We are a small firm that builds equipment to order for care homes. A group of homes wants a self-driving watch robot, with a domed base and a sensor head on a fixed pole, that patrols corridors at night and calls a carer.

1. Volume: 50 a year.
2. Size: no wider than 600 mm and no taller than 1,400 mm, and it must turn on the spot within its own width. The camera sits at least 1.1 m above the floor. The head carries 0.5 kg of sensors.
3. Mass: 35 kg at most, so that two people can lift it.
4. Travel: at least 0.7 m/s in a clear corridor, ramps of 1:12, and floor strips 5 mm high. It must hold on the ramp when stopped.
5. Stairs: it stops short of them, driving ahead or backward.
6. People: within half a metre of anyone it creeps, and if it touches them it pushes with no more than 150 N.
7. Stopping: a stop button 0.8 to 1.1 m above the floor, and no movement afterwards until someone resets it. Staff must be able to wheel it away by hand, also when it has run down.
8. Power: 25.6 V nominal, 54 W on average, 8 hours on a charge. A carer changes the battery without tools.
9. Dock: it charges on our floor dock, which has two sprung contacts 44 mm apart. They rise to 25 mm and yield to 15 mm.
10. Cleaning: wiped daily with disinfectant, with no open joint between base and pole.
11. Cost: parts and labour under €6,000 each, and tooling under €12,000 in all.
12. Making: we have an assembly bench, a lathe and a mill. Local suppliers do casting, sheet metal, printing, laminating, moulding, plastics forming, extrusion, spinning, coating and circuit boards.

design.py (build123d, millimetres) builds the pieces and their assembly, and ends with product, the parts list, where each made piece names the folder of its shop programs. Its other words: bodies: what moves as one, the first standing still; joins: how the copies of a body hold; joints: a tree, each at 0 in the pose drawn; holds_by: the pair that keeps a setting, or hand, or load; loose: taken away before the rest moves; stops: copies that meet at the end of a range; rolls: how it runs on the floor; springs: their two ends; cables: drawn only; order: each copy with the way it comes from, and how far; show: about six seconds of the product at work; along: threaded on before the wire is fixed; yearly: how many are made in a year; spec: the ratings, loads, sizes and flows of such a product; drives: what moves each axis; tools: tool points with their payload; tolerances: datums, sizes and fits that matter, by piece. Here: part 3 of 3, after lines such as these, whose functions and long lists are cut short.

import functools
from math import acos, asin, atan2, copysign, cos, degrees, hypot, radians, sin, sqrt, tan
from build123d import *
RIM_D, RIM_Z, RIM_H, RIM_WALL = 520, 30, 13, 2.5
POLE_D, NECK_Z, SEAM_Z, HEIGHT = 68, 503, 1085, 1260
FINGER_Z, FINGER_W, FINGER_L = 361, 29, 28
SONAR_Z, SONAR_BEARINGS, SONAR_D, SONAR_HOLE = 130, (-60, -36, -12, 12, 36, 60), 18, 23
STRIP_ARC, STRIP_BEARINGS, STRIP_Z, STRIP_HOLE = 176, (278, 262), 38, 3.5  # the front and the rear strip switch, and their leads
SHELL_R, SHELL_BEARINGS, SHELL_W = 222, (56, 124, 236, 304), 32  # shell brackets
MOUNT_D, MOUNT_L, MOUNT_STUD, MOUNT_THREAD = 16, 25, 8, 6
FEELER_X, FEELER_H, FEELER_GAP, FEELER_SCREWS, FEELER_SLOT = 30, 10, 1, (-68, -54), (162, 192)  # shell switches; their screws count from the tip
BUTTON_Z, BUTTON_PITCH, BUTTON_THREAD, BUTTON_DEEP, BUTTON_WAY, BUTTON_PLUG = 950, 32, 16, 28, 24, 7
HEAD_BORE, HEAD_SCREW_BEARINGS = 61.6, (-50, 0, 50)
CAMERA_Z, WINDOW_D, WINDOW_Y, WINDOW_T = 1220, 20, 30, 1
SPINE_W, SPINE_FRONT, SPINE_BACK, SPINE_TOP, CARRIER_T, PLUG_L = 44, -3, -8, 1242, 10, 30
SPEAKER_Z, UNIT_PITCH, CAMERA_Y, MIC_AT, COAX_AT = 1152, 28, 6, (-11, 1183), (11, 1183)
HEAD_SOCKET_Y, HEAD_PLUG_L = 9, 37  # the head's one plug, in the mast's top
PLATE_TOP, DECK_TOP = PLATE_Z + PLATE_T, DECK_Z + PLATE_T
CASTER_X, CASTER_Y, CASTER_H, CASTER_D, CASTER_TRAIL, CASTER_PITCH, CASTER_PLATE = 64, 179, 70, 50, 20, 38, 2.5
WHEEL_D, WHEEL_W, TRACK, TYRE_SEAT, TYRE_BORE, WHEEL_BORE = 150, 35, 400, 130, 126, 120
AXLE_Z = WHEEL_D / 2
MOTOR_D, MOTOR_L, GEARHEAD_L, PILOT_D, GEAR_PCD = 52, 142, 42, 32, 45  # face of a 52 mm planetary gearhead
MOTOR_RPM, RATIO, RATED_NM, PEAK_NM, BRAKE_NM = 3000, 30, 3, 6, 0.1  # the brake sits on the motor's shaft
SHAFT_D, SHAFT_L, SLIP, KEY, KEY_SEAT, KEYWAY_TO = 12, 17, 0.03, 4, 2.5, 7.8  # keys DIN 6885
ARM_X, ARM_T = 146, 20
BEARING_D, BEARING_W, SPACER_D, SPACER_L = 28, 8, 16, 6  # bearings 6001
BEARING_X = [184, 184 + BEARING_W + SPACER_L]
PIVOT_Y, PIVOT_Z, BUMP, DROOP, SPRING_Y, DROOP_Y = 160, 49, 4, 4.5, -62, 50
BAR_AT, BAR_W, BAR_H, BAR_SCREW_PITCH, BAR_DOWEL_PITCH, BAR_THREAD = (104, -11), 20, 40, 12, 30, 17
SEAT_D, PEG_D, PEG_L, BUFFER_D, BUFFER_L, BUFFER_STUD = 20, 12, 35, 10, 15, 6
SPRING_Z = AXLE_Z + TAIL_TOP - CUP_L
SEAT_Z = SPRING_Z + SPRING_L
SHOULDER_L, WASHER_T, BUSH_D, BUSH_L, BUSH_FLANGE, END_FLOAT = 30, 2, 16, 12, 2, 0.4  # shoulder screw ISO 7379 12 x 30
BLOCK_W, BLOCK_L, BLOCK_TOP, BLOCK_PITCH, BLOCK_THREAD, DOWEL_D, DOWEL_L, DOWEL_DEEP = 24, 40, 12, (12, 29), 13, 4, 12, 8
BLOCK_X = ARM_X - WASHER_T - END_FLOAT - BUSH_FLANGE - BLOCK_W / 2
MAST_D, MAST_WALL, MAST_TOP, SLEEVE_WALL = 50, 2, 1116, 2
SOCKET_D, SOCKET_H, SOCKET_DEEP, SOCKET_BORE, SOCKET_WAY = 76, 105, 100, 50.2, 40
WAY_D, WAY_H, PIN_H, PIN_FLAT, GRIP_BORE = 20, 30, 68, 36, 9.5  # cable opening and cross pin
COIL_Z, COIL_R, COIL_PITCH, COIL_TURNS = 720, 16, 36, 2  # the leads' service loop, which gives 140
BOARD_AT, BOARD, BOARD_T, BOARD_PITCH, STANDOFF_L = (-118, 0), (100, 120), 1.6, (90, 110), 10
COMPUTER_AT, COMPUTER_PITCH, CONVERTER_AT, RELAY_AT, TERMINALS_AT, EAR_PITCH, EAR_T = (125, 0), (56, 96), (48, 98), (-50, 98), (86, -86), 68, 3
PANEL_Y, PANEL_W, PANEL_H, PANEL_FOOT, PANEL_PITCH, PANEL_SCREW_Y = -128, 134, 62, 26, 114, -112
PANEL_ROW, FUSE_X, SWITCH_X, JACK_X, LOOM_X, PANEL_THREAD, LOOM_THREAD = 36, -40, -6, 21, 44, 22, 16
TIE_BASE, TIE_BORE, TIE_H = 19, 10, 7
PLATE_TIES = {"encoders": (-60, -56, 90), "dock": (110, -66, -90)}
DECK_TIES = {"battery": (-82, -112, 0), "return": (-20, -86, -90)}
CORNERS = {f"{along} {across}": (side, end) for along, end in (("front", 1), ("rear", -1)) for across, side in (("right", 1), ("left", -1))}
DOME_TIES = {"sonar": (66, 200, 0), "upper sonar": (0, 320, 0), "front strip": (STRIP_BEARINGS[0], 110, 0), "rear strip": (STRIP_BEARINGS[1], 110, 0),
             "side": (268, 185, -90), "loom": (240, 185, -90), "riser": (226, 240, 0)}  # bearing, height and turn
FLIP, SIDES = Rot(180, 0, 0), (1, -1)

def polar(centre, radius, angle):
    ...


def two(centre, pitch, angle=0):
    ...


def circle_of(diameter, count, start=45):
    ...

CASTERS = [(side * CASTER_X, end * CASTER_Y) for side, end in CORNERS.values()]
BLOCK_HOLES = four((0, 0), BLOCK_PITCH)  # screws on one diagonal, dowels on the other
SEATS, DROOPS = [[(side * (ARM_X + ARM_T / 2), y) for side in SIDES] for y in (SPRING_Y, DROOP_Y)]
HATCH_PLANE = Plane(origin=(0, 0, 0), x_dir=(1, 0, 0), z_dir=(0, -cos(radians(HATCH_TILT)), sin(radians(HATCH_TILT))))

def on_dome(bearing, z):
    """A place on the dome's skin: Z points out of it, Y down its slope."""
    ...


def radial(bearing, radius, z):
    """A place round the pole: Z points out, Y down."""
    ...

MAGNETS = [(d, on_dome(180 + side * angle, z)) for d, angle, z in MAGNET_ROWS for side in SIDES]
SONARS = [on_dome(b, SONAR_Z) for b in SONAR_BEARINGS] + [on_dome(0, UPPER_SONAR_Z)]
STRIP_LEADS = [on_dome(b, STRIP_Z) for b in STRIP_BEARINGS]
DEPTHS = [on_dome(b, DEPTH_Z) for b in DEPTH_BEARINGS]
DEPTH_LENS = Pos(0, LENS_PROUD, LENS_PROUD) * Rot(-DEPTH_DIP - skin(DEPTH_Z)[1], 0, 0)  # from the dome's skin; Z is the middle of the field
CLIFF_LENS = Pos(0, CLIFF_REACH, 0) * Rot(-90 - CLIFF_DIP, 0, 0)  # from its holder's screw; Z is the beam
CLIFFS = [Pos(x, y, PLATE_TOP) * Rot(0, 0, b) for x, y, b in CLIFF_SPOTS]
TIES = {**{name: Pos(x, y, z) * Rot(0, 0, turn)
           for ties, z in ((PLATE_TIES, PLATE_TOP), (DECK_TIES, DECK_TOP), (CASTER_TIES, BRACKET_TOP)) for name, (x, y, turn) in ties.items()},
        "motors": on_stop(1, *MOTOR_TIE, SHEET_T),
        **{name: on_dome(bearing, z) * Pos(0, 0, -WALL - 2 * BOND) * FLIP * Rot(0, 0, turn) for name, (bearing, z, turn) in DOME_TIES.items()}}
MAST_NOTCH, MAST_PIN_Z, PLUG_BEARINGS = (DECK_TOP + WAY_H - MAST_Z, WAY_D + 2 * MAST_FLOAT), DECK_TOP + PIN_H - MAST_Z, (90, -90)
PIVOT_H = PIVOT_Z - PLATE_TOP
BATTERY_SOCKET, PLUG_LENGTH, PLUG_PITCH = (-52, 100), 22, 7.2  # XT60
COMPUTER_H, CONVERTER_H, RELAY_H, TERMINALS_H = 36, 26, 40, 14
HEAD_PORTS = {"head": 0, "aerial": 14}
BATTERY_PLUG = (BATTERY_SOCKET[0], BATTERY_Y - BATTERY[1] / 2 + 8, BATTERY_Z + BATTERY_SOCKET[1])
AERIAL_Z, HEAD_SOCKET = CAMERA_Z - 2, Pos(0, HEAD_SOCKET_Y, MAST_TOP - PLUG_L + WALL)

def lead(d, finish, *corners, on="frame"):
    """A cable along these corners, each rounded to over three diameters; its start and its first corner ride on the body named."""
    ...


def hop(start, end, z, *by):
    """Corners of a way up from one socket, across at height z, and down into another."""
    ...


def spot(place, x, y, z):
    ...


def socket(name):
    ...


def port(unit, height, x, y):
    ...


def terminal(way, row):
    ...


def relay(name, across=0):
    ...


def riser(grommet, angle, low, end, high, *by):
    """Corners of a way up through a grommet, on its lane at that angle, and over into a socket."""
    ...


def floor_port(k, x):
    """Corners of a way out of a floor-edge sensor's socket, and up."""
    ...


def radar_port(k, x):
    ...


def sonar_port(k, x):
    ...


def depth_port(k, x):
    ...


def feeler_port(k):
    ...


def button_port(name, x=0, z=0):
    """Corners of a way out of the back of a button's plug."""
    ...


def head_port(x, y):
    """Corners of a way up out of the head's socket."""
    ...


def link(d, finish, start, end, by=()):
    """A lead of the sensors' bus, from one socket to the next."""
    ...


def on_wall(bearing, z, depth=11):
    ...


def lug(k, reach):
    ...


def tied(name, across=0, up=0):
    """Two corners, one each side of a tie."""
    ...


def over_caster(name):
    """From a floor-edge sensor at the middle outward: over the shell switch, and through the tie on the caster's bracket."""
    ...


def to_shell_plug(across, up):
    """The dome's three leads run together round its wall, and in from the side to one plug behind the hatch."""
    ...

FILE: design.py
def in_the_mast(across, up):
    """Through the cord grip and up, on its own lane in the bundle, and round the service loop."""
    count, start = 6 * COIL_TURNS, degrees(atan2(across, up))
    coil = [(*polar((0, 0), COIL_R / cos(radians(30)), start + 60 * k), COIL_Z + COIL_PITCH * k / 6 + 24 * ((k == count) - (k == 0))) for k in range(count + 1)]
    return [(SOCKET_D / 2 + 14, across, DECK_TOP + WAY_H + up), (up, across, DECK_TOP + WAY_H + up), (up, across, COIL_Z - 120), *coil]


def to_the_head(name, across, up, x):
    """From the computer up the mast, behind the buttons and into the head's plug."""
    start, z = COMPUTER_AT[0] - 41, DECK_TOP + WAY_H - 4
    return [(start, HEAD_PORTS[name], z), (start - 12, HEAD_PORTS[name], z), *in_the_mast(across, up),
            *[(x - 13, -10, BUTTON_Z + z) for z in (-70, 30)], *[spot(HEAD_SOCKET, x, 0, z - 8 - HEAD_PLUG_L) for z in (-20, 0)]]


def to_a_button(start, high, across, up, name, x, *by):
    """From a socket on the deck up the mast, and into a button's plug."""
    mast = in_the_mast(across, up)
    return [*hop(start, mast[0], high, *by), *mast[1:], (x, -10, BUTTON_Z - 90), *([] if name == "release" else [(x, -10, BUTTON_Z - BUTTON_PITCH)]),
            *button_port(name, 3)[::-1]]


ROW_Z, BACK_Y, PLUG_Y, MOTOR_PORT_X = DECK_TOP + PANEL_ROW, PANEL_Y + 34, BATTERY_PLUG[1] - PLUG_LENGTH, ARM_X - MOTOR_L + 9
RED_X, BLACK_X, PLUG_Z = BATTERY_PLUG[0] - PLUG_PITCH / 2, BATTERY_PLUG[0] + PLUG_PITCH / 2, BATTERY_PLUG[2]
LOW_Z, LOOP_H = PLATE_TOP + TIE_H, 62

# Rails
#   25.6 V (29.2 charged), 15 A: battery - plug - fuse - main switch - terminal block, in 2.5 mm2 cores
#   25.6 V, 12 A at peak: terminal block - drive board - the safety relay's first path (two contacts in series) - the board's soft-start switch - bridges;
#     the contacts close without current, and 30 ms later the switch charges the capacitors with 4 A
#   25.6 V, 0.5 A, fused on the board: the relay's second path - a diode - the brakes; nothing joins it to the bridges' rail, so rolling motors cannot feed it
#   25.6 V, 0.5 A: battery, ahead of main fuse and main switch - the block's 1 A fuse - drive board - brake release button - a diode - the brakes
#   25.6 V, 2 A, fused in the block: converter, safety relay
#   12 V, 3 A: converter - computer; its USB and audio ports feed the head
#   5 V, 1 A and 3.3 V, 0.1 A: made on the drive board, for encoders, sensors and its controller
#   0 V: tied to the chassis at one plated screw hole of the drive board
#   29.2 V: dock contacts (5 A) and charge socket (3 A) - the block's charge diodes - the main switch's battery side - fuse - battery;
#     so it charges when switched off, with the drives dead, and the diodes keep contacts and socket dead when idle
# Loads
#   each motor (2.7 A, 6 A at peak): a bridge that limits at 6 A, a 1.5 mm2 pair
#   each brake (0.25 A): two of the six cores of the encoder's lead, and a low-side switch each for the controller and the release button;
#     a 15 V clamp ends its current in 13 ms, and its spring applies it
#   each encoder: a timer input, four cores
#   floor-edge, radar, ultrasonic and depth sensors: one serial bus in three chains (front, rear, dome), from each sensor to the next
#   stop button, the release button's opening contact and the board's watchdog: the safety relay's latching inputs; only the reset button lets it close again
#   the two strip switches and the two shell switches: its guard inputs, which keep it open while they are pressed and 2 s more; nothing bridges them
#   watchdog: a monostable on the board, which drops the relay 50 ms after the controller's last pulse; the relay tells the board its state and which end is touched
#   brake release: while it is held the drives are dead and the robot is wheeled by its pole, also when stopped, switched off or with its main fuse blown;
#     the controller shuts down with a tenth of the charge left, which is 3.8 to 4.8 hours of release
#   charger: sensed ahead of the diodes by an analogue input, which ends the docking and bars the drives while the charging plug is in
#   camera, speaker, microphone, aerial: the computer, through the mast and the head's plug; computer to drive board: a serial link
# Speeds, and the way to stop on a wet floor
#   0.79 m/s only ahead, while sonars and depth sensors see a whole and empty floor: 260 mm; the depth sensors' middles lie 350 and 400 ahead of the casters
#   0.3 m/s on patrol and backward: 40 mm; the floor-edge sensors lead the casters by 140
#   0.04 m/s within half a metre of anything: 1.8 mm; a shell switch opens after 1.6 of the shell's 8, at 30 N, wherever the dome's front or rear is touched
#   starts are held to 2 m/s2, which moves the shell by 0.4
CABLES = [
    # Battery, fuse and main switch
    lead(3.5, "red", (RED_X, BATTERY_PLUG[1], PLUG_Z), (RED_X, PLUG_Y - 16, PLUG_Z), (RED_X - 14, PLUG_Y - 16, DECK_TOP + TIE_H), *tied("battery", -2),
         (-76, BACK_Y + 26, ROW_Z), (FUSE_X - 4, BACK_Y + 26, ROW_Z), (FUSE_X - 4, BACK_Y, ROW_Z)),

    lead(3.5, "black", (BLACK_X, BATTERY_PLUG[1], PLUG_Z), (BLACK_X, PLUG_Y - 16, PLUG_Z), (BLACK_X - 14, PLUG_Y - 14, DECK_TOP + TIE_H + 2),
         *tied("battery", 2), (-60, -86, DECK_TOP + TIE_H), *tied("return"), *hop((30, -90, DECK_TOP + TIE_H), terminal(1, -1), 310)),
    lead(3.5, "red", (FUSE_X + 4, BACK_Y, ROW_Z), (FUSE_X + 4, BACK_Y + 16, ROW_Z), (SWITCH_X - 4, BACK_Y + 16, ROW_Z), (SWITCH_X - 4, BACK_Y, ROW_Z)),
    lead(3.5, "red", (SWITCH_X + 4, BACK_Y, ROW_Z), (SWITCH_X + 4, BACK_Y + 20, ROW_Z), (*terminal(0, -1)[:2], ROW_Z + 4), terminal(0, -1)),
    # The brake release's supply, and its button
    lead(3.5, "red", (FUSE_X - 4, BACK_Y, ROW_Z + 5), *hop((FUSE_X - 4, BACK_Y + 13, ROW_Z + 5), terminal(4, -1), 340)),
    lead(2.5, "red", *hop(terminal(4, 1), socket("release supply"), 300, (66, 46), (-60, 56))),
    lead(3, "red", *to_a_button(socket("release button"), 308, 1.8, 1.6, "release", 3, (-60, 48), (40, 46))),
    # Charge socket and dock contacts, the diodes' way to the battery, and the lead that senses the charger
    lead(3, "red", *hop(terminal(2, -1), (SWITCH_X - 4, BACK_Y + 12, ROW_Z + 5), 318, (50, -78)), (SWITCH_X - 4, BACK_Y, ROW_Z + 5)),
    lead(2.5, "grey", *hop(terminal(3, 1), socket("charger"), 340, (10, -62))),
    lead(3, "black", (JACK_X, PANEL_Y + 13, ROW_Z), *hop((JACK_X, PANEL_Y + 26, ROW_Z), terminal(3, -1), 326)),
    lead(3, "red", lug(0, 16), lug(0, 30), *tied("dock", 1.6), *riser(2, 270, LOW_Z, terminal(5, -1), 290)),
    lead(3, "black", lug(1, 16), lug(1, 44), *tied("dock", -1.6), *riser(2, 90, LOW_Z, terminal(5, 1), 296)),
    # Supplies and the serial link, on the deck
    lead(5, "orange", *hop(terminal(0, 1), socket("supply"), 304, (0, -56))),
    lead(4, "orange", *hop(terminal(1, 1), port(CONVERTER_AT, CONVERTER_H, 16, -16), 310)),
    lead(3, "orange", *hop(terminal(2, 1), relay("supply"), 324, (56, 50))),
    lead(4, "yellow", *hop(port(CONVERTER_AT, CONVERTER_H, 16, 16), port(COMPUTER_AT, COMPUTER_H, -20, 35), 310)),
    lead(3, "grey", *hop(port(COMPUTER_AT, COMPUTER_H, -20, -35), socket("serial"), 332, (10, -56))),
    # Stop circuit
    lead(5, "orange", *hop(relay("contact"), socket("relay contact"), 316)),
    lead(4, "grey", *hop(relay("signals"), socket("relay signals"), 326)),
    lead(3, "orange", *hop(relay("brakes"), socket("brake contact"), 314, (-110, 36))),
    lead(3.5, "yellow", *to_a_button(relay("button"), 332, -1.7, 1.9, "stop", 12)),
    *[link(2.5, "yellow", button_port("stop", -3, 3 * way), button_port(name, -3, -way)) for name, way in (("reset", 1), ("release", -1))],
    lead(3, "yellow", *feeler_port(0), (FEELER_X - 20, 146, 130), (-92, 108, 160), *riser(0, 270, 180, relay("shell", -2), 312)),
    lead(3, "yellow", *feeler_port(1), (-FEELER_X - 20, -152, 102), (-82, -146, 102), (-86, -110, 104),
         *riser(1, 30, 130, relay("shell", 2), 328, (-90, 40))),
    lead(3, "yellow", (LOOM_X + 3, PANEL_Y + 16, ROW_Z), *hop((LOOM_X + 3, PANEL_Y + 32, ROW_Z), relay("strip"), 346, (60, 40))),
    lead(2.5, "yellow", *[spot(STRIP_LEADS[0], 0, 0, -depth) for depth in (-0.5, 14)], *tied("front strip"), on_wall(STRIP_BEARINGS[0], 180),
         *tied("side", -2, -2), *to_shell_plug(-2, -2)),
    lead(2.5, "yellow", *[spot(STRIP_LEADS[1], 0, 0, -depth) for depth in (-0.5, 14)], *tied("rear strip"), on_wall(STRIP_BEARINGS[1] - 3, 176),
         *to_shell_plug(2, -2)),
    # Motors, and encoders with brakes, with slack for the swing
    *[lead(5, "red", (side * MOTOR_PORT_X, MOTOR_D / 2 + 3, AXLE_Z), (side * MOTOR_PORT_X, 84, AXLE_Z - 10), *tied("motors", -2.5 * side),
           *riser(0, 90 - 90 * side, 200 + 6 * side, socket(name + " motor"), 300), on="cradle") for side, name in zip(SIDES, ("right", "left"))],
    *[lead(5, "grey", (side * MOTOR_PORT_X, -MOTOR_D / 2 - 3, AXLE_Z), (side * MOTOR_PORT_X, -52 - 4 * side, AXLE_Z), *tied("encoders", -2.5 * side),
           *riser(1, 150 + 30 * side, LOW_Z + 10, socket(name + " encoder"), 296 - 4 * side, (-146, -66)), on="cradle") for side, name in zip(SIDES, ("right", "left"))],
    # The sensors' bus: the front chain, the rear chain, and the dome's chain behind the shell plug
    lead(3, "blue", *floor_port(0, -2.5), *riser(0, 90, PLATE_TOP + LOOP_H + 12, socket("front floor"), 312)),
    *[link(3, "blue", floor_port(k, 2.5), floor_port(k + 1, -2.5), by)
      for k, by in enumerate((over_caster("front left")[::-1], (), over_caster("front right")))],
    lead(3, "blue", *floor_port(4, 2.5), *riser(1, 300, PLATE_TOP + LOOP_H + 12, socket("rear floor"), 290)),
    link(3, "blue", floor_port(4, -2.5), radar_port(0, 2.5)),
    link(3, "blue", radar_port(0, -2.5), floor_port(5, 2.5), over_caster("rear left")[::-1]),
    link(3, "blue", floor_port(5, -2.5), floor_port(6, 2.5)),
    link(3, "blue", floor_port(6, -2.5), radar_port(1, 2.5), over_caster("rear right")),
    link(3, "blue", radar_port(1, -2.5), floor_port(7, 2.5)),
    lead(4, "green", (LOOM_X - 3, PANEL_Y + 16, ROW_Z), *hop((LOOM_X - 3, PANEL_Y + 32, ROW_Z), socket("sonar"), 333)),
    lead(4, "green", *sonar_port(0, 4), on_wall(SONAR_BEARINGS[0] - 14, 185, 20), *tied("side", 0, 2), *to_shell_plug(0, 2)),
    *[link(4, "green", sonar_port(k, -4), sonar_port(k + 1, 4)) for k in range(len(SONAR_BEARINGS) - 1)],
    link(4, "green", sonar_port(-2, -4), depth_port(0, -3), [*tied("sonar"), on_wall(DOME_TIES["sonar"][0] - 12, 226, 14)]),
    *[link(4, "green", depth_port(k, 3), depth_port(k + 1, -3)) for k in range(len(DEPTHS) - 1)],
    link(4, "green", depth_port(-1, 3), sonar_port(-1, -4), [on_wall(-6, 232, 22), *tied("upper sonar")]),
    # Head: one lead and the aerial's up to its plug, and short leads from its socket
    lead(5, "black", *to_the_head("head", 0, -2.2, -1)),
    lead(1.5, "black", *to_the_head("aerial", 3.5, -0.7, 3)),
    lead(4, "black", *head_port(0, 2), (0, 10, CAMERA_Z - 17)),
    lead(2.5, "red", *head_port(0, -3), (2.5, 1.5, SPEAKER_Z - 9)),
    lead(2, "grey", *head_port(-4, 0), (MIC_AT[0], 8, SPEAKER_Z), (MIC_AT[0], 8, MIC_AT[1]), (MIC_AT[0], SPINE_FRONT, MIC_AT[1])),
    lead(1.5, "black", *head_port(4, 0), (5, 8, SPEAKER_Z), (COAX_AT[0], 8, COAX_AT[1] - 12), (COAX_AT[0], 6, COAX_AT[1]), (COAX_AT[0], -15, COAX_AT[1]),
         (COAX_AT[0], -15, AERIAL_Z - 22), (3, SPINE_BACK - 0.6, AERIAL_Z - 12)),
]


# ---------------------------------------------------------------- product


def copies(name, *numbers):
    return [f"{name}-{k}" for k in numbers]


def run(name, first, last):
    return copies(name, *range(first, last + 1))


def put(names, way=None, travel=40):
    return {"put": [names] if isinstance(names, str) else names, **({"from": list(way), "travel": travel} if way else {})}


def group(name, *steps):
    return {"group": name, "steps": list(steps)}


def normal(place, sign=1):
    return [round(sign * v, 5) for v in Plane(place).z_dir]


def made(material, finish, **more):
    return {"material": material, "finish": finish, **more}


def bought(name, finish=None, **more):
    return {"bought": name, **({"finish": finish} if finish else {}), **more}


def thread(male, d, pitch, start, end, x=0, y=0):
    return {"male": male, "d": d, "pitch": pitch, "from": [x, y, start], "to": [x, y, end]}


ABOVE, BELOW, AHEAD, BEHIND, RIGHT, LEFT = (0, 0, 1), (0, 0, -1), (0, 1, 0), (0, -1, 0), (1, 0, 0), (-1, 0, 0)
ALU, SHEET_ALU, STEEL, STEEL_PLATE, WHITE = "aluminium 6061-T6", "aluminium 5052-H32", "steel DC01", "mild steel S235", "#f4f3ef paint"
GEARMOTOR = (f"brushed DC gear motor 24 V 50 W, planetary {RATIO}:1, {RATED_NM} N m at {MOTOR_RPM // RATIO} rpm, {PEAK_NM} N m peak, "
             f"with spring-applied brake 24 V 6 W {BRAKE_NM} N m, magnetic encoder and suppression capacitors")
CASTER = "swivel caster 50 mm, 70 high, polyurethane wheel, 40 kg"
HATCH_WAY, HATCH_OFF = normal(HATCH_PLANE.location), 120  # it is pulled off its magnets
DRIVES = [(1, "right", 1), (2, "left", -1)]
BOTH_ENDS = [(1, "front", 1), (2, "rear", -1)]
SWIVELS = [(k + 1, name, centre) for k, (name, centre) in enumerate(zip(CORNERS, CASTERS))]
HATCH_MAGNETS, SEAT_MAGNETS = [run("Small magnet", k, k + 1) + run("Magnet", k, k + 1) for k in (1, 3)]
BUTTON_NAMES = ["Emergency stop button-1", "Reset button-1", "Brake release button-1"]
SONAR_HOLDERS = [*run("Sonar holder", 1, len(SONAR_BEARINGS)), "Upper sonar holder-1"]

PIECES = {
    "Dome": made("ABS", WHITE),
    "Neck": made("PA12", WHITE),
    "Hatch": made("PA12", WHITE),
    "Hatch seat": made("PA12", "white plastic"),
    "Rim": made("rubber EPDM", "#eadca6 rubber"),
    "Pole sleeve": made("ABS", WHITE),
    "Head cover": made("PA12", WHITE),
    "Slot mesh": made("fabric", "black fabric"),
    "Camera window": made("acrylic", "clear"),
    "Head carrier": made("PA12", "dark grey plastic"),
    "Shell bracket": made("PA12", "light grey plastic"),
    "Sonar holder": made("PA12", "white plastic"),
    "Upper sonar holder": made("PA12", "white plastic"),
    "Floor sensor holder": made("PA12", "black plastic"),
    "Button holder": made("PA12", "yellow plastic"),
    "Bottom plate": made(STEEL_PLATE, "black paint"),
    "Deck": made(SHEET_ALU, "aluminium"),
    "Post": made(ALU, "aluminium"),
    "Caster bracket": made(STEEL_PLATE, "zinc steel"),
    "Battery tray": made(STEEL, "zinc steel"),
    "Battery stop": made(STEEL, "zinc steel"),
    "Battery pad": made("foam", "black foam"),
    "Service panel": made(STEEL, "zinc steel"),
    "Charge contact": made("brass C360", "nickel"),
    "Insulator": made("acetal (POM)", "black plastic"),
    "Drive board": made("FR4", "green plastic"),
    "Swing arm": made(ALU, "aluminium"),
    "Cross bar": made(ALU, "aluminium"),
    "Pivot block": made(ALU, "aluminium"),
    "Bearing housing": made(ALU, "aluminium"),
    "Axle": made("steel C45", "blackened steel"),
    "Bearing spacer": made("steel C45", "blackened steel"),
    "Outer spacer": made(ALU, "aluminium"),
    "Wheel": made(ALU, "aluminium"),
    "Suspension spring": made("spring steel", "steel"),
    "Spring seat": made(ALU, "aluminium"),
    "Mast socket": made(ALU, "aluminium"),
    "Mast": made("aluminium 6063-T6", "aluminium"),
    "Centring ring": made("acetal (POM)", "white plastic"),
    "Caster spacer": made(ALU, "aluminium"),
    "Depth sensor holder": made("PA12", "white plastic"),
}
PIECES = {name: {"folder": name.lower().replace(" ", "_"), **piece} for name, piece in PIECES.items()}
PIECES |= {
    "Gearmotor": bought(GEARMOTOR, "dark grey paint", grams=1650, threads=[thread(False, 5, 0.8, ARM_X, ARM_X - 11, *p) for p in circle_of(GEAR_PCD, 4)]),
    "Gearmotor shaft": bought(GEARMOTOR, "steel", grams=50),
    "Coupling": bought("Oldham coupling 25 x 32, 9 N m, bores 12 with keyways DIN 6885", "aluminium", grams=32),
    "Bearing outer ring": bought("BEARING 6001"),
    "Bearing inner ring": bought("BEARING 6001"),
    "Circlip": bought("circlip DIN 472 28 x 1.2", "blackened steel", material="spring steel", flexible=True),
    "Coupling key": bought("parallel key DIN 6885 A 4 x 4 x 10", "steel", material="steel C45"),
    "Wheel key": bought("parallel key DIN 6885 A 4 x 4 x 14", "steel", material="steel C45"),
    "Tyre": bought("stretch-on solid rubber tyre 150 x 35, non-marking, for a 130 rim with a middle rib", "grey rubber", material="rubber NR"),
    "End washer": bought("large washer 5.3 x 20 x 1.5", "zinc steel", material="mild steel S235"),
    "Pivot bush": bought("flanged sintered bronze bush 12 x 16 x 12", "bronze", material="sintered bronze"),
    "Pivot washer": bought("hardened washer 10.5 x 20 x 2, 300 HV", "blackened steel", material="steel C45"),
    "Shoulder screw with thread lock": bought("shoulder screw ISO 7379 12 x 30, M10, tightened to 25 N m", "blackened steel", material="alloy steel 42CrMo4",
                                              threads=[thread(True, 10, 1.5, -SHOULDER_L, -SHOULDER_L - 16)]),
    "Rubber buffer": bought("polyurethane rubber buffer 10 x 15, 90 Shore A, with M4 stud", "black rubber", grams=3, threads=[thread(True, 4, 0.7, 0, -BUFFER_STUD)]),
    "Shell mount": bought("rubber mount 16 x 25, 40 Shore A, 4 N/mm across, with M5 stud and M5 thread", "black rubber", grams=12,
                          threads=[thread(True, 5, 0.8, MOUNT_L, MOUNT_L + MOUNT_STUD), thread(False, 5, 0.8, 0, MOUNT_THREAD)]),
    "Shell switch": bought("plunger limit switch 24 V 1 A, with plug; its contact opens after 0.5 of its 12 mm stroke", "black plastic", grams=20,
                           threads=[thread(False, 4, 0.7, 0, 9, 0, y) for y in FEELER_SCREWS]),
    "Caster plate": bought(CASTER, "zinc steel", grams=80),
    "Caster fork": bought(CASTER, "zinc steel", grams=90),
    "Caster wheel": bought(CASTER, "grey rubber", grams=50),
    "Battery": bought("LiFePO4 battery pack 25.6 V 24 Ah, of 32 cells 32700 of 6 Ah, with protection board and thermistor", "blue plastic", grams=5900),
    "Battery plug": bought("keyed plug XT60, 30 A", "yellow plastic", grams=8),
    "Computer": bought("fanless embedded computer 12 V 15 W, with WLAN radio and 3 W speaker output", "dark grey paint", grams=480),
    "Converter": bought("DC-DC converter 24 V to 12 V 3 A", "aluminium", grams=190),
    "Safety relay": bought("safety relay 24 V 16 A, wide-range supply, 20 ms, two paths of two force-guided contacts in series, with latching inputs for stop "
                           "button and watchdog, monitored manual reset, inputs for two switch strips and two switches, and status outputs",
                           "yellow plastic", grams=210),
    "Terminal block": bought("terminal block 30 A, with a charge diode each for dock and socket, and branch fuses of 2 A and 1 A", "grey plastic", grams=70),
    "Main switch": bought("rotary panel switch 22 mm, 32 V 25 A", "black plastic", grams=45, threads=[thread(True, PANEL_THREAD, 1.5, 0, -16)]),
    "Fuse holder": bought("panel fuse holder 22 mm, with fuse 15 A", "black plastic", grams=30, threads=[thread(True, PANEL_THREAD, 1.5, 0, -16)]),
    "Charge socket": bought("JACK 5.5x2.1"),
    "Shell socket": bought("keyed round panel socket M16, 8 ways, 24 V 3 A", "nickel", grams=16, threads=[thread(True, LOOM_THREAD, 1, 10, -10)]),
    "Shell plug": bought("keyed round angled plug M16, 8 ways, 24 V 3 A", "black plastic", grams=24, threads=[thread(False, LOOM_THREAD, 1, 3, 10)]),
    "Head socket": bought("keyed round panel socket M16, 8 ways and one coaxial, 24 V 3 A", "nickel", grams=18, threads=[thread(True, LOOM_THREAD, 1, 0, -15)]),
    "Head plug": bought("keyed round plug M16, 8 ways and one coaxial, 24 V 3 A", "black plastic", grams=24, threads=[thread(False, LOOM_THREAD, 1, 0, -7)]),
    **{name: bought(f"{kind}, 24 V 3 A, with keyed socket", colour + " plastic", grams=grams, threads=[thread(True, BUTTON_THREAD, 1, 0, -12)])
       for name, kind, colour, grams in (
           ("Emergency stop button", "emergency stop button 16 mm, mushroom 29, latching at 11 N, two opening contacts", "red", 25),
           ("Reset button", "push button 16 mm, momentary, one closing contact", "blue", 12),
           ("Brake release button", "push button 16 mm, momentary, one closing and one opening contact", "black", 14))},
    "Button plug": bought("keyed latching plug for 16 mm buttons, 6 ways, 3 A", "white plastic", grams=2),
    "Strip switch": bought("bumper strip switch 24 V, half round 7 mm, with 8k2 end resistor", "black rubber", grams=25),
    "Ultrasonic sensor": bought("ultrasonic range sensor M18, 5 V, serial bus", "light grey plastic", grams=22, threads=[thread(True, SONAR_D, 1, 0, -20)]),
    "Floor-edge sensor": bought("time-of-flight distance sensor 5 V, narrow beam, 20 to 300 mm, 100 Hz, serial bus", "black plastic", grams=4),
    "Depth sensor": bought("time-of-flight depth sensor 5 V 0.5 W, 8 x 8 zones, 45 degrees wide, to 2 m, 15 Hz, serial bus", "black plastic", grams=5),
    "Radar sensor": bought("radar range sensor 60 GHz, 120 degrees wide, 5 V 0.5 W, serial bus", "black plastic", grams=15),
    "Camera": bought("wide-angle USB board camera 5 V", "black plastic", grams=22),
    "Speaker": bought("speaker 34 mm, 4 ohm 3 W", "black plastic", grams=28),
    "Microphone": bought("electret microphone 9.7 mm", "aluminium", grams=1),
    "Aerial": bought("self-adhesive WLAN antenna 2.4 and 5 GHz", "black plastic", grams=1),
    "Hatch foam": bought("self-adhesive soft polyurethane foam tape 5 x 2", "grey foam", material="foam"),
    "Seat tape": bought("double-sided acrylic foam tape 12 x 0.8", "grey foam", material="foam"),
    "Magnet": bought("MAGNET 10x3"),
    "Small magnet": bought("MAGNET 8x3"),
    "Grommet": bought("rubber grommet for a 26 mm hole in 5 mm plate", "black rubber", material="rubber EPDM"),
    "Cord grip": bought("split rubber cord grip for a 20 mm hole", "black rubber", material="rubber EPDM"),
    "Cable tie": bought("self-adhesive tie mount 19 x 19, with cable tie 3.6", "white plastic", material="PA6"),
    "Ring lug": bought("crimp ring terminal M5", "tin", material="copper"),
    "Standoff": bought("hexagon spacer M3 x 10, male and female", "brass", material="brass C360",
                       threads=[thread(True, 3, 0.5, 0, -5), thread(False, 3, 0.5, STANDOFF_L, STANDOFF_L - 6.5)]),
    "Thumb screw": bought("knurled thumb screw DIN 464 M5 x 10", "zinc steel", material="mild steel S235", threads=[thread(True, 5, 0.8, 0, -10)]),
    "Panel nut": bought("panel nut M22 x 1.5", "black plastic", material="PA6", threads=[thread(False, PANEL_THREAD, 1.5, 0, 5)]),
    "Small panel nut": bought("panel nut M16 x 1", "nickel", material="brass C360", threads=[thread(False, BUTTON_THREAD, 1, 0, 4)]),
    "Sensor nut": bought("sensor nut M18 x 1", "black plastic", material="PA6", threads=[thread(False, SONAR_D, 1, 0, 4)]),
    **{name: bought(standard) for name, standard in {
        "Frame screw with thread lock": "ISO7380 M6x16", "Chassis screw with thread lock": "ISO7380 M5x8", "Wheel screw with thread lock": "ISO7380 M5x12",
        "Shell screw with lock patch": "ISO7380 M5x10", "Button screw with lock patch": "ISO7380 M3x20", "Unit screw with lock patch": "ISO7380 M4x8",
        "Spacer screw with thread lock": "ISO7380 M6x55", "Switch screw with lock patch": "ISO7380 M4x12",
        "Small screw with lock patch": "ISO7380 M3x6", "Gearhead screw with thread lock": "ISO4762 M5x35", "Block screw with thread lock": "ISO4762 M5x16",
        "Mast pin screw with lock patch": "ISO4762 M5x16", "Pinch screw with lock patch": "ISO4762 M6x20", "Cross bar screw with thread lock": "ISO4762 M5x35",
        "Cover screw": "ISO10642 M3x8", "Tapping screw": "TAPPING 2.2x6.5",
        "Set screw": "ISO4026 M3x5", "Contact nut": "ISO4032 M5", "Lock nut": "ISO7040 M5", "Socket nut": "ISO4035 M8x1", "Clinch nut": "CLINCH M5",
        "Shell insert": "INSERT M5x8", "Plug insert": "INSERT M4x6", "Cover insert": "INSERT M3x5", "Dowel": "ISO2338 4x12"}.items()},
}


def drive_unit(n, name, side):
    """The steps that build one drive unit on the bench."""
    out, inward, pair = (side, 0, 0), (-side, 0, 0), (2 * n - 1, 2 * n)
    bearing = lambda k: [f"Bearing outer ring-{k}", f"Bearing inner ring-{k}"]
    return [
        group(f"{name} axle", put(f"Axle-{n}"), put(bearing(pair[0]), out, 60), put([f"Bearing spacer-{pair[0]}", f"Outer spacer-{n}"], out, 60),
              put(bearing(pair[1]), out, 60), put(f"Coupling key-{n}", ABOVE, 20)),
        group(f"{name} hub", put(f"Bearing housing-{n}"), put(f"@{name} axle", inward, 80), put(f"Circlip-{n}", inward), put(f"Coupling-{n}", inward)),
        group(f"{name} wheel", put(f"Wheel-{n}"), put(f"Tyre-{n}", out, 60)),
        group(f"{name} pivot", put(f"Pivot block-{n}"), put(f"Pivot bush-{n}", out, 20), put(copies("Dowel", *pair), BELOW, 20)),
        group(f"{name} drive", put(f"Swing arm-{n}"), put([f"Gearmotor-{n}", f"Gearmotor shaft-{n}"], inward), put(f"@{name} hub", out),
              put(run("Gearhead screw with thread lock", 4 * n - 3, 4 * n), out, 100), put(f"Bearing spacer-{pair[1]}", out), put(f"Wheel key-{n}", ABOVE, 30),
              put(f"@{name} wheel", out, 60), put(f"End washer-{n}", out, 10), put(f"Wheel screw with thread lock-{n}", out, 20),
              put(f"Pivot washer-{n}", inward, 20), put(f"@{name} pivot", inward, 20), put(f"Shoulder screw with thread lock-{n}", inward, 90)),
    ]


def caster_unit(n, name):
    """The steps that put two casters and a shell switch on their bracket."""
    pair = (2 * n - 1, 2 * n)
    return group(f"{name} casters", put(f"Caster bracket-{n}"), put(ties([f"{name} {side} caster" for _, side, _ in DRIVES]), ABOVE, 20),
                 *[put([f"Caster {part}-{k}" for part in ("plate", "fork", "wheel")], BELOW, 70) for k in pair],
                 put(run("Chassis screw with thread lock", 8 * n - 7, 8 * n), BELOW, 90),
                 put(f"Shell switch-{n}", ABOVE, 20), put(copies("Switch screw with lock patch", *pair), BELOW, 90))


def ties(names):
    return [f"Cable tie-{list(TIES).index(name) + 1}" for name in names]


ORDER = [
    *[step for unit in DRIVES for step in drive_unit(*unit)],
    group("bar", put("Cross bar-1"), put(run("Dowel", 5, 6), RIGHT, 20), put(run("Dowel", 7, 8), LEFT, 20)),
    group("cradle", put("@bar"), put("@right drive", RIGHT, 150), put("@left drive", LEFT, 150), put(run("Cross bar screw with thread lock", 1, 2), RIGHT, 90),
          put(run("Cross bar screw with thread lock", 3, 4), LEFT, 90)),
    *[group(f"floor sensor {k + 1}", put(f"Floor sensor holder-{k + 1}"), put(f"Floor-edge sensor-{k + 1}", normal(place * CLIFF_LENS), 20))
      for k, place in enumerate(CLIFFS)],
    *[caster_unit(n, name) for n, name, _ in BOTH_ENDS],
    group("tray", put("Battery tray-1"), put(run("Clinch nut", 1, 2), BEHIND, 20), put(run("Clinch nut", 3, 4), AHEAD, 20)),
    *[group(f"{name} stop", put(f"Battery stop-{n}"), put(f"Battery pad-{n}", (0, -end, 0), 10)) for n, name, end in BOTH_ENDS],
    group("panel", put("Service panel-1"), put(["Fuse holder-1", "Main switch-1", "Charge socket-1", "Shell socket-1"], BEHIND, 50),
          put(["Panel nut-1", "Panel nut-2", "Socket nut-1", "Small panel nut-1"], AHEAD, 50)),
    group("seat", put("Hatch seat-1"), *[put(name, normal(place), 30) for name, (_, place) in zip(SEAT_MAGNETS, MAGNETS)],
          put(["Hatch foam-1", "Seat tape-1"], HATCH_WAY, 200)),
    group("hatch", put("Hatch-1"), *[put(name, normal(place, -1), 30) for name, (_, place) in zip(HATCH_MAGNETS, MAGNETS)]),
    *[group(f"bracket {k}", put(f"Shell bracket-{k}"), put(f"Shell insert-{k}", BELOW, 35), put(f"Shell mount-{k}", BELOW, 35)) for k in range(1, 5)],
    *[group(f"depth sensor {k + 1}", put(f"Depth sensor holder-{k + 1}"), put(f"Depth sensor-{k + 1}", normal(place * DEPTH_LENS, -1), 30))
      for k, place in enumerate(DEPTHS)],
    group("bumper", put("Rim-1"), {"put": run("Strip switch", 1, 2), "in_place": "threaded"}),  # the strips are laid into the rim's open channel
    group("shell", put("Dome-1"), put("Neck-1", BELOW, 520), put("Pole sleeve-1", ABOVE),
          {"put": ["@seat"], "path": [[-80 * v for v in HATCH_WAY], [0, 80, 0], [0, 0, -400]]},
          *[{"put": [f"@bracket {k + 1}"], "path": [[10 * v for v in normal(radial(b, 0, 0), -1)], [0, 0, -90]]} for k, b in enumerate(SHELL_BEARINGS)],
          *[step for k, (name, place) in enumerate(zip(SONAR_HOLDERS, SONARS))
            for step in (put(name, normal(place, -1)), put(f"Ultrasonic sensor-{k + 1}", normal(place), 50), put(f"Sensor nut-{k + 1}", normal(place, -1)))],
          *[put(f"@depth sensor {k + 1}", normal(place, -1)) for k, place in enumerate(DEPTHS)],
          *[put(ties([name]), normal(TIES[name]), 20) for name in DOME_TIES], put("@bumper", BELOW, 20)),

    # Buttons and head are held before the mast, and get the plugs that are drawn out of it on the service loop
    group("button", put("Button holder-1"), put(BUTTON_NAMES, AHEAD), put(run("Small panel nut", 2, 4), BEHIND), put(run("Button plug", 1, 3), BEHIND, 20)),
    group("head", put("Head carrier-1"), put("Head socket-1", ABOVE, 180), put("Small panel nut-5", BELOW, 20),
          *[put(f"Plug insert-{k + 1}", normal(radial(b, 0, 0)), 20) for k, b in enumerate(PLUG_BEARINGS)],
          *[put(f"Cover insert-{k + 1}", normal(radial(b, 0, 0)), 20) for k, b in enumerate(HEAD_SCREW_BEARINGS)],
          put("Camera-1", AHEAD), put(run("Tapping screw", 1, 4), AHEAD), put(["Speaker-1", "Microphone-1", "Aerial-1"], BEHIND),
          put(run("Tapping screw", 5, 8), BEHIND), put("Head plug-1", BELOW, 20)),

    group("cover", put("Head cover-1"), put("Slot mesh-1", BELOW, 120), put("Camera window-1", AHEAD, 20)),
    group("deck", put("Deck-1"), put(run("Grommet", 1, 3), ABOVE, 20), put(ties(DECK_TIES), ABOVE, 20), put("Mast socket-1", ABOVE),
          put(run("Frame screw with thread lock", 1, 4), BELOW, 25), put(run("Spring seat", 1, 2), BELOW), put(run("Rubber buffer", 1, 2), BELOW),
          put(run("Frame screw with thread lock", 9, 10), ABOVE, 25)),

    put("Bottom plate-1"), put(run("Rubber buffer", 3, 4), ABOVE), put("@cradle", ABOVE, 120), put(run("Block screw with thread lock", 1, 4), BELOW, 25),
    *[put(f"@floor sensor {k + 1}", ABOVE, 130) for k in range(len(CLIFFS))], put(run("Radar sensor", 1, 2), ABOVE, 130),
    put(run("Small screw with lock patch", 1, 12), ABOVE, 130),
    put(run("Caster spacer", 1, 6), ABOVE, 130), put("@front casters", ABOVE, 170), put("@rear casters", ABOVE, 170),
    put(run("Spacer screw with thread lock", 5, 6), BELOW, 60), put(run("Post", 1, 4), ABOVE, 140), put(run("Spacer screw with thread lock", 1, 4), BELOW, 60),
    put(run("Insulator", 1, 2), ABOVE, 130), put(run("Insulator", 3, 4), BELOW), put(run("Charge contact", 1, 2), BELOW, 50),
    *[put(run(name, 1, 2), ABOVE, 130) for name in ("Contact nut", "Ring lug", "Lock nut")], put(ties(PLATE_TIES), ABOVE, 130),
    put("@tray", ABOVE, 220), put(run("Chassis screw with thread lock", 17, 20), ABOVE, 220), put("@front stop", ABOVE, 80),
    put(run("Chassis screw with thread lock", 21, 22), AHEAD, 200), put(ties(["motors"]), AHEAD, 200),
    put(run("Suspension spring", 1, 2), ABOVE, 200),  # they stand free in their cups until the deck's screws draw the seats down
    put("@deck", ABOVE, 200), put(run("Frame screw with thread lock", 5, 8), ABOVE, 25),
    put(run("Standoff", 1, 4), ABOVE), put("Drive board-1", ABOVE), put(run("Small screw with lock patch", 13, 16), ABOVE),
    put(["Computer-1", "Converter-1", "Safety relay-1", "Terminal block-1"], ABOVE, 80), put("@panel", ABOVE, 80),
    put(run("Unit screw with lock patch", 1, 12), ABOVE, 80),

    # The mast goes in with its leads, which are plugged on the open deck; then the shell comes down over it, and the head goes on
    put("Mast-1", ABOVE, 110), put("Mast pin screw with lock patch-1", BEHIND, 200), put("Cord grip-1", RIGHT, 20),
    put("@shell", ABOVE, MAST_TOP), put(run("Shell screw with lock patch", 1, 4), BELOW, 25),
    put("Centring ring-1", ABOVE, 70), put("Set screw-1", RIGHT, 20), put("@head", ABOVE, 90),
    put("Unit screw with lock patch-13", LEFT, 20), put("Unit screw with lock patch-14", RIGHT, 20),
    put("@cover", ABOVE, 180), *[put(f"Cover screw-{k + 1}", normal(radial(b, 0, 0)), 20) for k, b in enumerate(HEAD_SCREW_BEARINGS)],
    put("@button", AHEAD), put(run("Button screw with lock patch", 1, 2), AHEAD),

    # Through the hatch the mast is clamped, the shell plugged in and the battery fitted
    put("Pinch screw with lock patch-1", BEHIND, 200), put("Shell plug-1", BEHIND, 120),
    put("Battery-1", BEHIND, 340), put("Battery plug-1", BEHIND, 160), {"put": ["@rear stop"], "path": [[0, -32, 0], [0, 0, 30], [0, -128, 0]]},
    {"put": run("Thumb screw", 1, 2), "path": [[0, -20, 0], [0, 0, 40], [0, -130, 0]]},
    put("@hatch", HATCH_WAY, HATCH_OFF),
]

JOINS = [
    *[[f"{a}-{k}", f"{b}-{(k + 1) // 2}", "press"] for a, b in (("Bearing inner ring", "Axle"), ("Dowel", "Pivot block")) for k in range(1, 5)],
    *[[f"Pivot bush-{k}", f"Pivot block-{k}", "press"] for k in (1, 2)], *[[name, "Cross bar-1", "press"] for name in run("Dowel", 5, 8)],
    *[[name, "Battery tray-1", "press"] for name in run("Clinch nut", 1, 4)],
    *[[f"Tyre-{k}", f"Wheel-{k}", "press"] for k in (1, 2)],  # stretched on, over the rib
    ["Cord grip-1", "Mast socket-1", "press"],
    ["Battery plug-1", "Battery-1", "press"],  # its sprung contacts hold it, and a hand pulls it out
    *[[f"Button plug-{k + 1}", name, "press"] for k, name in enumerate(BUTTON_NAMES)],

    # The knurled inserts are melted in, not pressed cold
    *[[f"Shell insert-{k}", f"Shell bracket-{k}", "press"] for k in range(1, 5)],
    *[[name, "Head carrier-1", "press"] for name in run("Plug insert", 1, 2) + run("Cover insert", 1, 3)],

    *[[f"Circlip-{k}", f"Bearing housing-{k}", "snap"] for k in (1, 2)],
    *[[name, "Deck-1", "snap"] for name in run("Grommet", 1, 3)],
    ["Mast-1", "Mast socket-1", "clamp"],

    *[[name, host, "glue"] for host, names in {
        "Dome-1": ["Neck-1", *run("Shell bracket", 1, 4), *SONAR_HOLDERS, *run("Depth sensor holder", 1, len(DEPTHS)), "Seat tape-1", "Rim-1", *ties(DOME_TIES)],
        "Neck-1": ["Pole sleeve-1"], **{f"Depth sensor holder-{k + 1}": [f"Depth sensor-{k + 1}"] for k in range(len(DEPTHS))},
        "Hatch-1": HATCH_MAGNETS, "Hatch seat-1": [*SEAT_MAGNETS, "Hatch foam-1", "Seat tape-1"],
        **{f"Floor sensor holder-{k + 1}": [f"Floor-edge sensor-{k + 1}"] for k in range(len(CLIFFS))},
        **{f"Caster bracket-{n}": ties([f"{name} {side} caster" for _, side, _ in DRIVES]) for n, name, _ in BOTH_ENDS},
        "Head cover-1": ["Slot mesh-1", "Camera window-1"], "Head carrier-1": ["Microphone-1", "Aerial-1"],
        "Battery stop-1": ["Battery pad-1", *ties(["motors"])], "Battery stop-2": ["Battery pad-2"],
        "Bottom plate-1": ties(PLATE_TIES), "Deck-1": ties(DECK_TIES)}.items() for name in names],
]

product = {
    "name": "Self-driving care robot with dome base and sensor pole",
    "yearly": 50,
    "pieces": PIECES,
    "bodies": {
        "frame": ["Bottom plate-1"],
        "cradle": ["Cross bar-1", *[name for piece in ("Swing arm", "Gearmotor", "Bearing housing", "Outer spacer", "Circlip", "Pivot washer",
                                                       "Shoulder screw with thread lock") for name in run(piece, 1, 2)],
                   *run("Bearing outer ring", 1, 4), *run("Gearhead screw with thread lock", 1, 8), *run("Cross bar screw with thread lock", 1, 4), *run("Dowel", 5, 8)],
        **{f"{name} wheel": [*[f"{piece}-{n}" for piece in ("Wheel", "Tyre", "Axle", "Gearmotor shaft", "Coupling", "Coupling key", "Wheel key",
                                                            "End washer", "Wheel screw with thread lock")],
                             *run("Bearing inner ring", 2 * n - 1, 2 * n), *run("Bearing spacer", 2 * n - 1, 2 * n)] for n, name, _ in DRIVES},
        **{f"{name} caster {part}": [f"Caster {part}-{n}"] for n, name, _ in SWIVELS for part in ("fork", "wheel")},
        "hatch": ["Hatch-1", *HATCH_MAGNETS],
    },
    "joins": JOINS,
    "joints": [
        {"name": "suspension", "type": "hinge", "on": "frame", "moves": "cradle", "at": [BLOCK_X + BLOCK_W / 2, PIVOT_Y, PIVOT_Z], "axis": RIGHT,
         "range": [-BUMP, DROOP]},
        *[{"name": f"{name} wheel", "type": "hinge", "on": "cradle", "moves": f"{name} wheel", "at": [side * TRACK / 2, 0, AXLE_Z], "axis": LEFT}
          for _, name, side in DRIVES],
        *[{"name": f"{name} caster swivel", "type": "hinge", "on": "frame", "moves": f"{name} caster fork", "at": [*centre, CASTER_H - 10],
           "axis": ABOVE} for _, name, centre in SWIVELS],
        *[{"name": f"{name} caster wheel", "type": "hinge", "on": f"{name} caster fork", "moves": f"{name} caster wheel",
           "at": [x, y - CASTER_TRAIL, CASTER_D / 2], "axis": LEFT} for _, name, (x, y) in SWIVELS],
        # The hatch has no guide but is lifted off, and four pairs of magnets hold it
        {"name": "hatch", "type": "slide", "on": "frame", "moves": "hatch", "at": spot(on_dome(180, FINGER_Z), 0, 0, 0), "axis": HATCH_WAY,
         "range": [0, HATCH_OFF], "loose": True, "holds_by": ["Magnet-1", "Magnet-3"]},
    ],
    "stops": [{"joint": "suspension", "at": angle, "between": [f"Swing arm-{n}", f"Rubber buffer-{k}"]} for n, _, _ in DRIVES
              for angle, k in ((-BUMP, n), (DROOP, n + 2))],
    "springs": [{"copy": f"Suspension spring-{k + 1}", "from": ["cradle", [*seat, SPRING_Z]], "to": ["frame", [*seat, SEAT_Z]]} for k, seat in enumerate(SEATS)],
    "drives": [{"joint": f"{name} wheel", "by": [f"Gearmotor-{n}", f"Gearmotor shaft-{n}"], "rated": RATED_NM, "peak": PEAK_NM, "speed": 6 * MOTOR_RPM / RATIO,
                "brake": True} for n, name, _ in DRIVES],
    "rolls": {"along": AHEAD, "wheels": [*[[f"{name} wheel", f"Tyre-{n}"] for n, name, _ in DRIVES],
                                         *[[f"{name} caster wheel", f"Caster wheel-{n}"] for n, name, _ in SWIVELS]]},
    "tools": [{"on": "Head carrier-1", "at": [0, SPINE_FRONT, CAMERA_Z], "payload_kg": 0.5}],
    "tolerances": {
        "Axle": {"features": [{"at": [0, SHAFT_D / 2, BEARING_X[1]], "size": [-0.009, 0.002], "ra": 0.8}]},  # 12 k6
        "Bearing housing": {"features": [{"at": [0, BEARING_D / 2, BEARING_X[1]], "size": "H7", "ra": 1.6}]},
        "Pivot block": {"features": [{"at": [0, BUSH_D / 2, BLOCK_W / 2], "size": "H7"},
                                     *[{"at": [y, DOWEL_DEEP / 2 - PIVOT_H, BLOCK_W / 2 + x], "size": "H7"} for x, y in BLOCK_HOLES[1:3]]]},
        "Cross bar": {"features": [{"at": [side * (ARM_X - DOWEL_DEEP / 2), 0, z], "size": "H7"} for side in SIDES for _, z in two((0, 0), BAR_DOWEL_PITCH, 90)]},
    },
    "cables": CABLES,
    "order": ORDER,
    "show": [
        {"move": {"roll": 600}, "seconds": 2},
        {"move": {"suspension": -3.5}, "seconds": 0.5},
        {"move": {"suspension": 0}, "seconds": 0.5},
        {"move": {f"{name} caster swivel": 180 for name in CORNERS}, "seconds": 1},
        {"move": {"roll": 0}, "seconds": 2},
    ],
    "spec": {"size": [RIM_D, RIM_D, HEIGHT], "grams": 30000, "volts": 25.6, "watts": 54, "run_hours": 8},
}
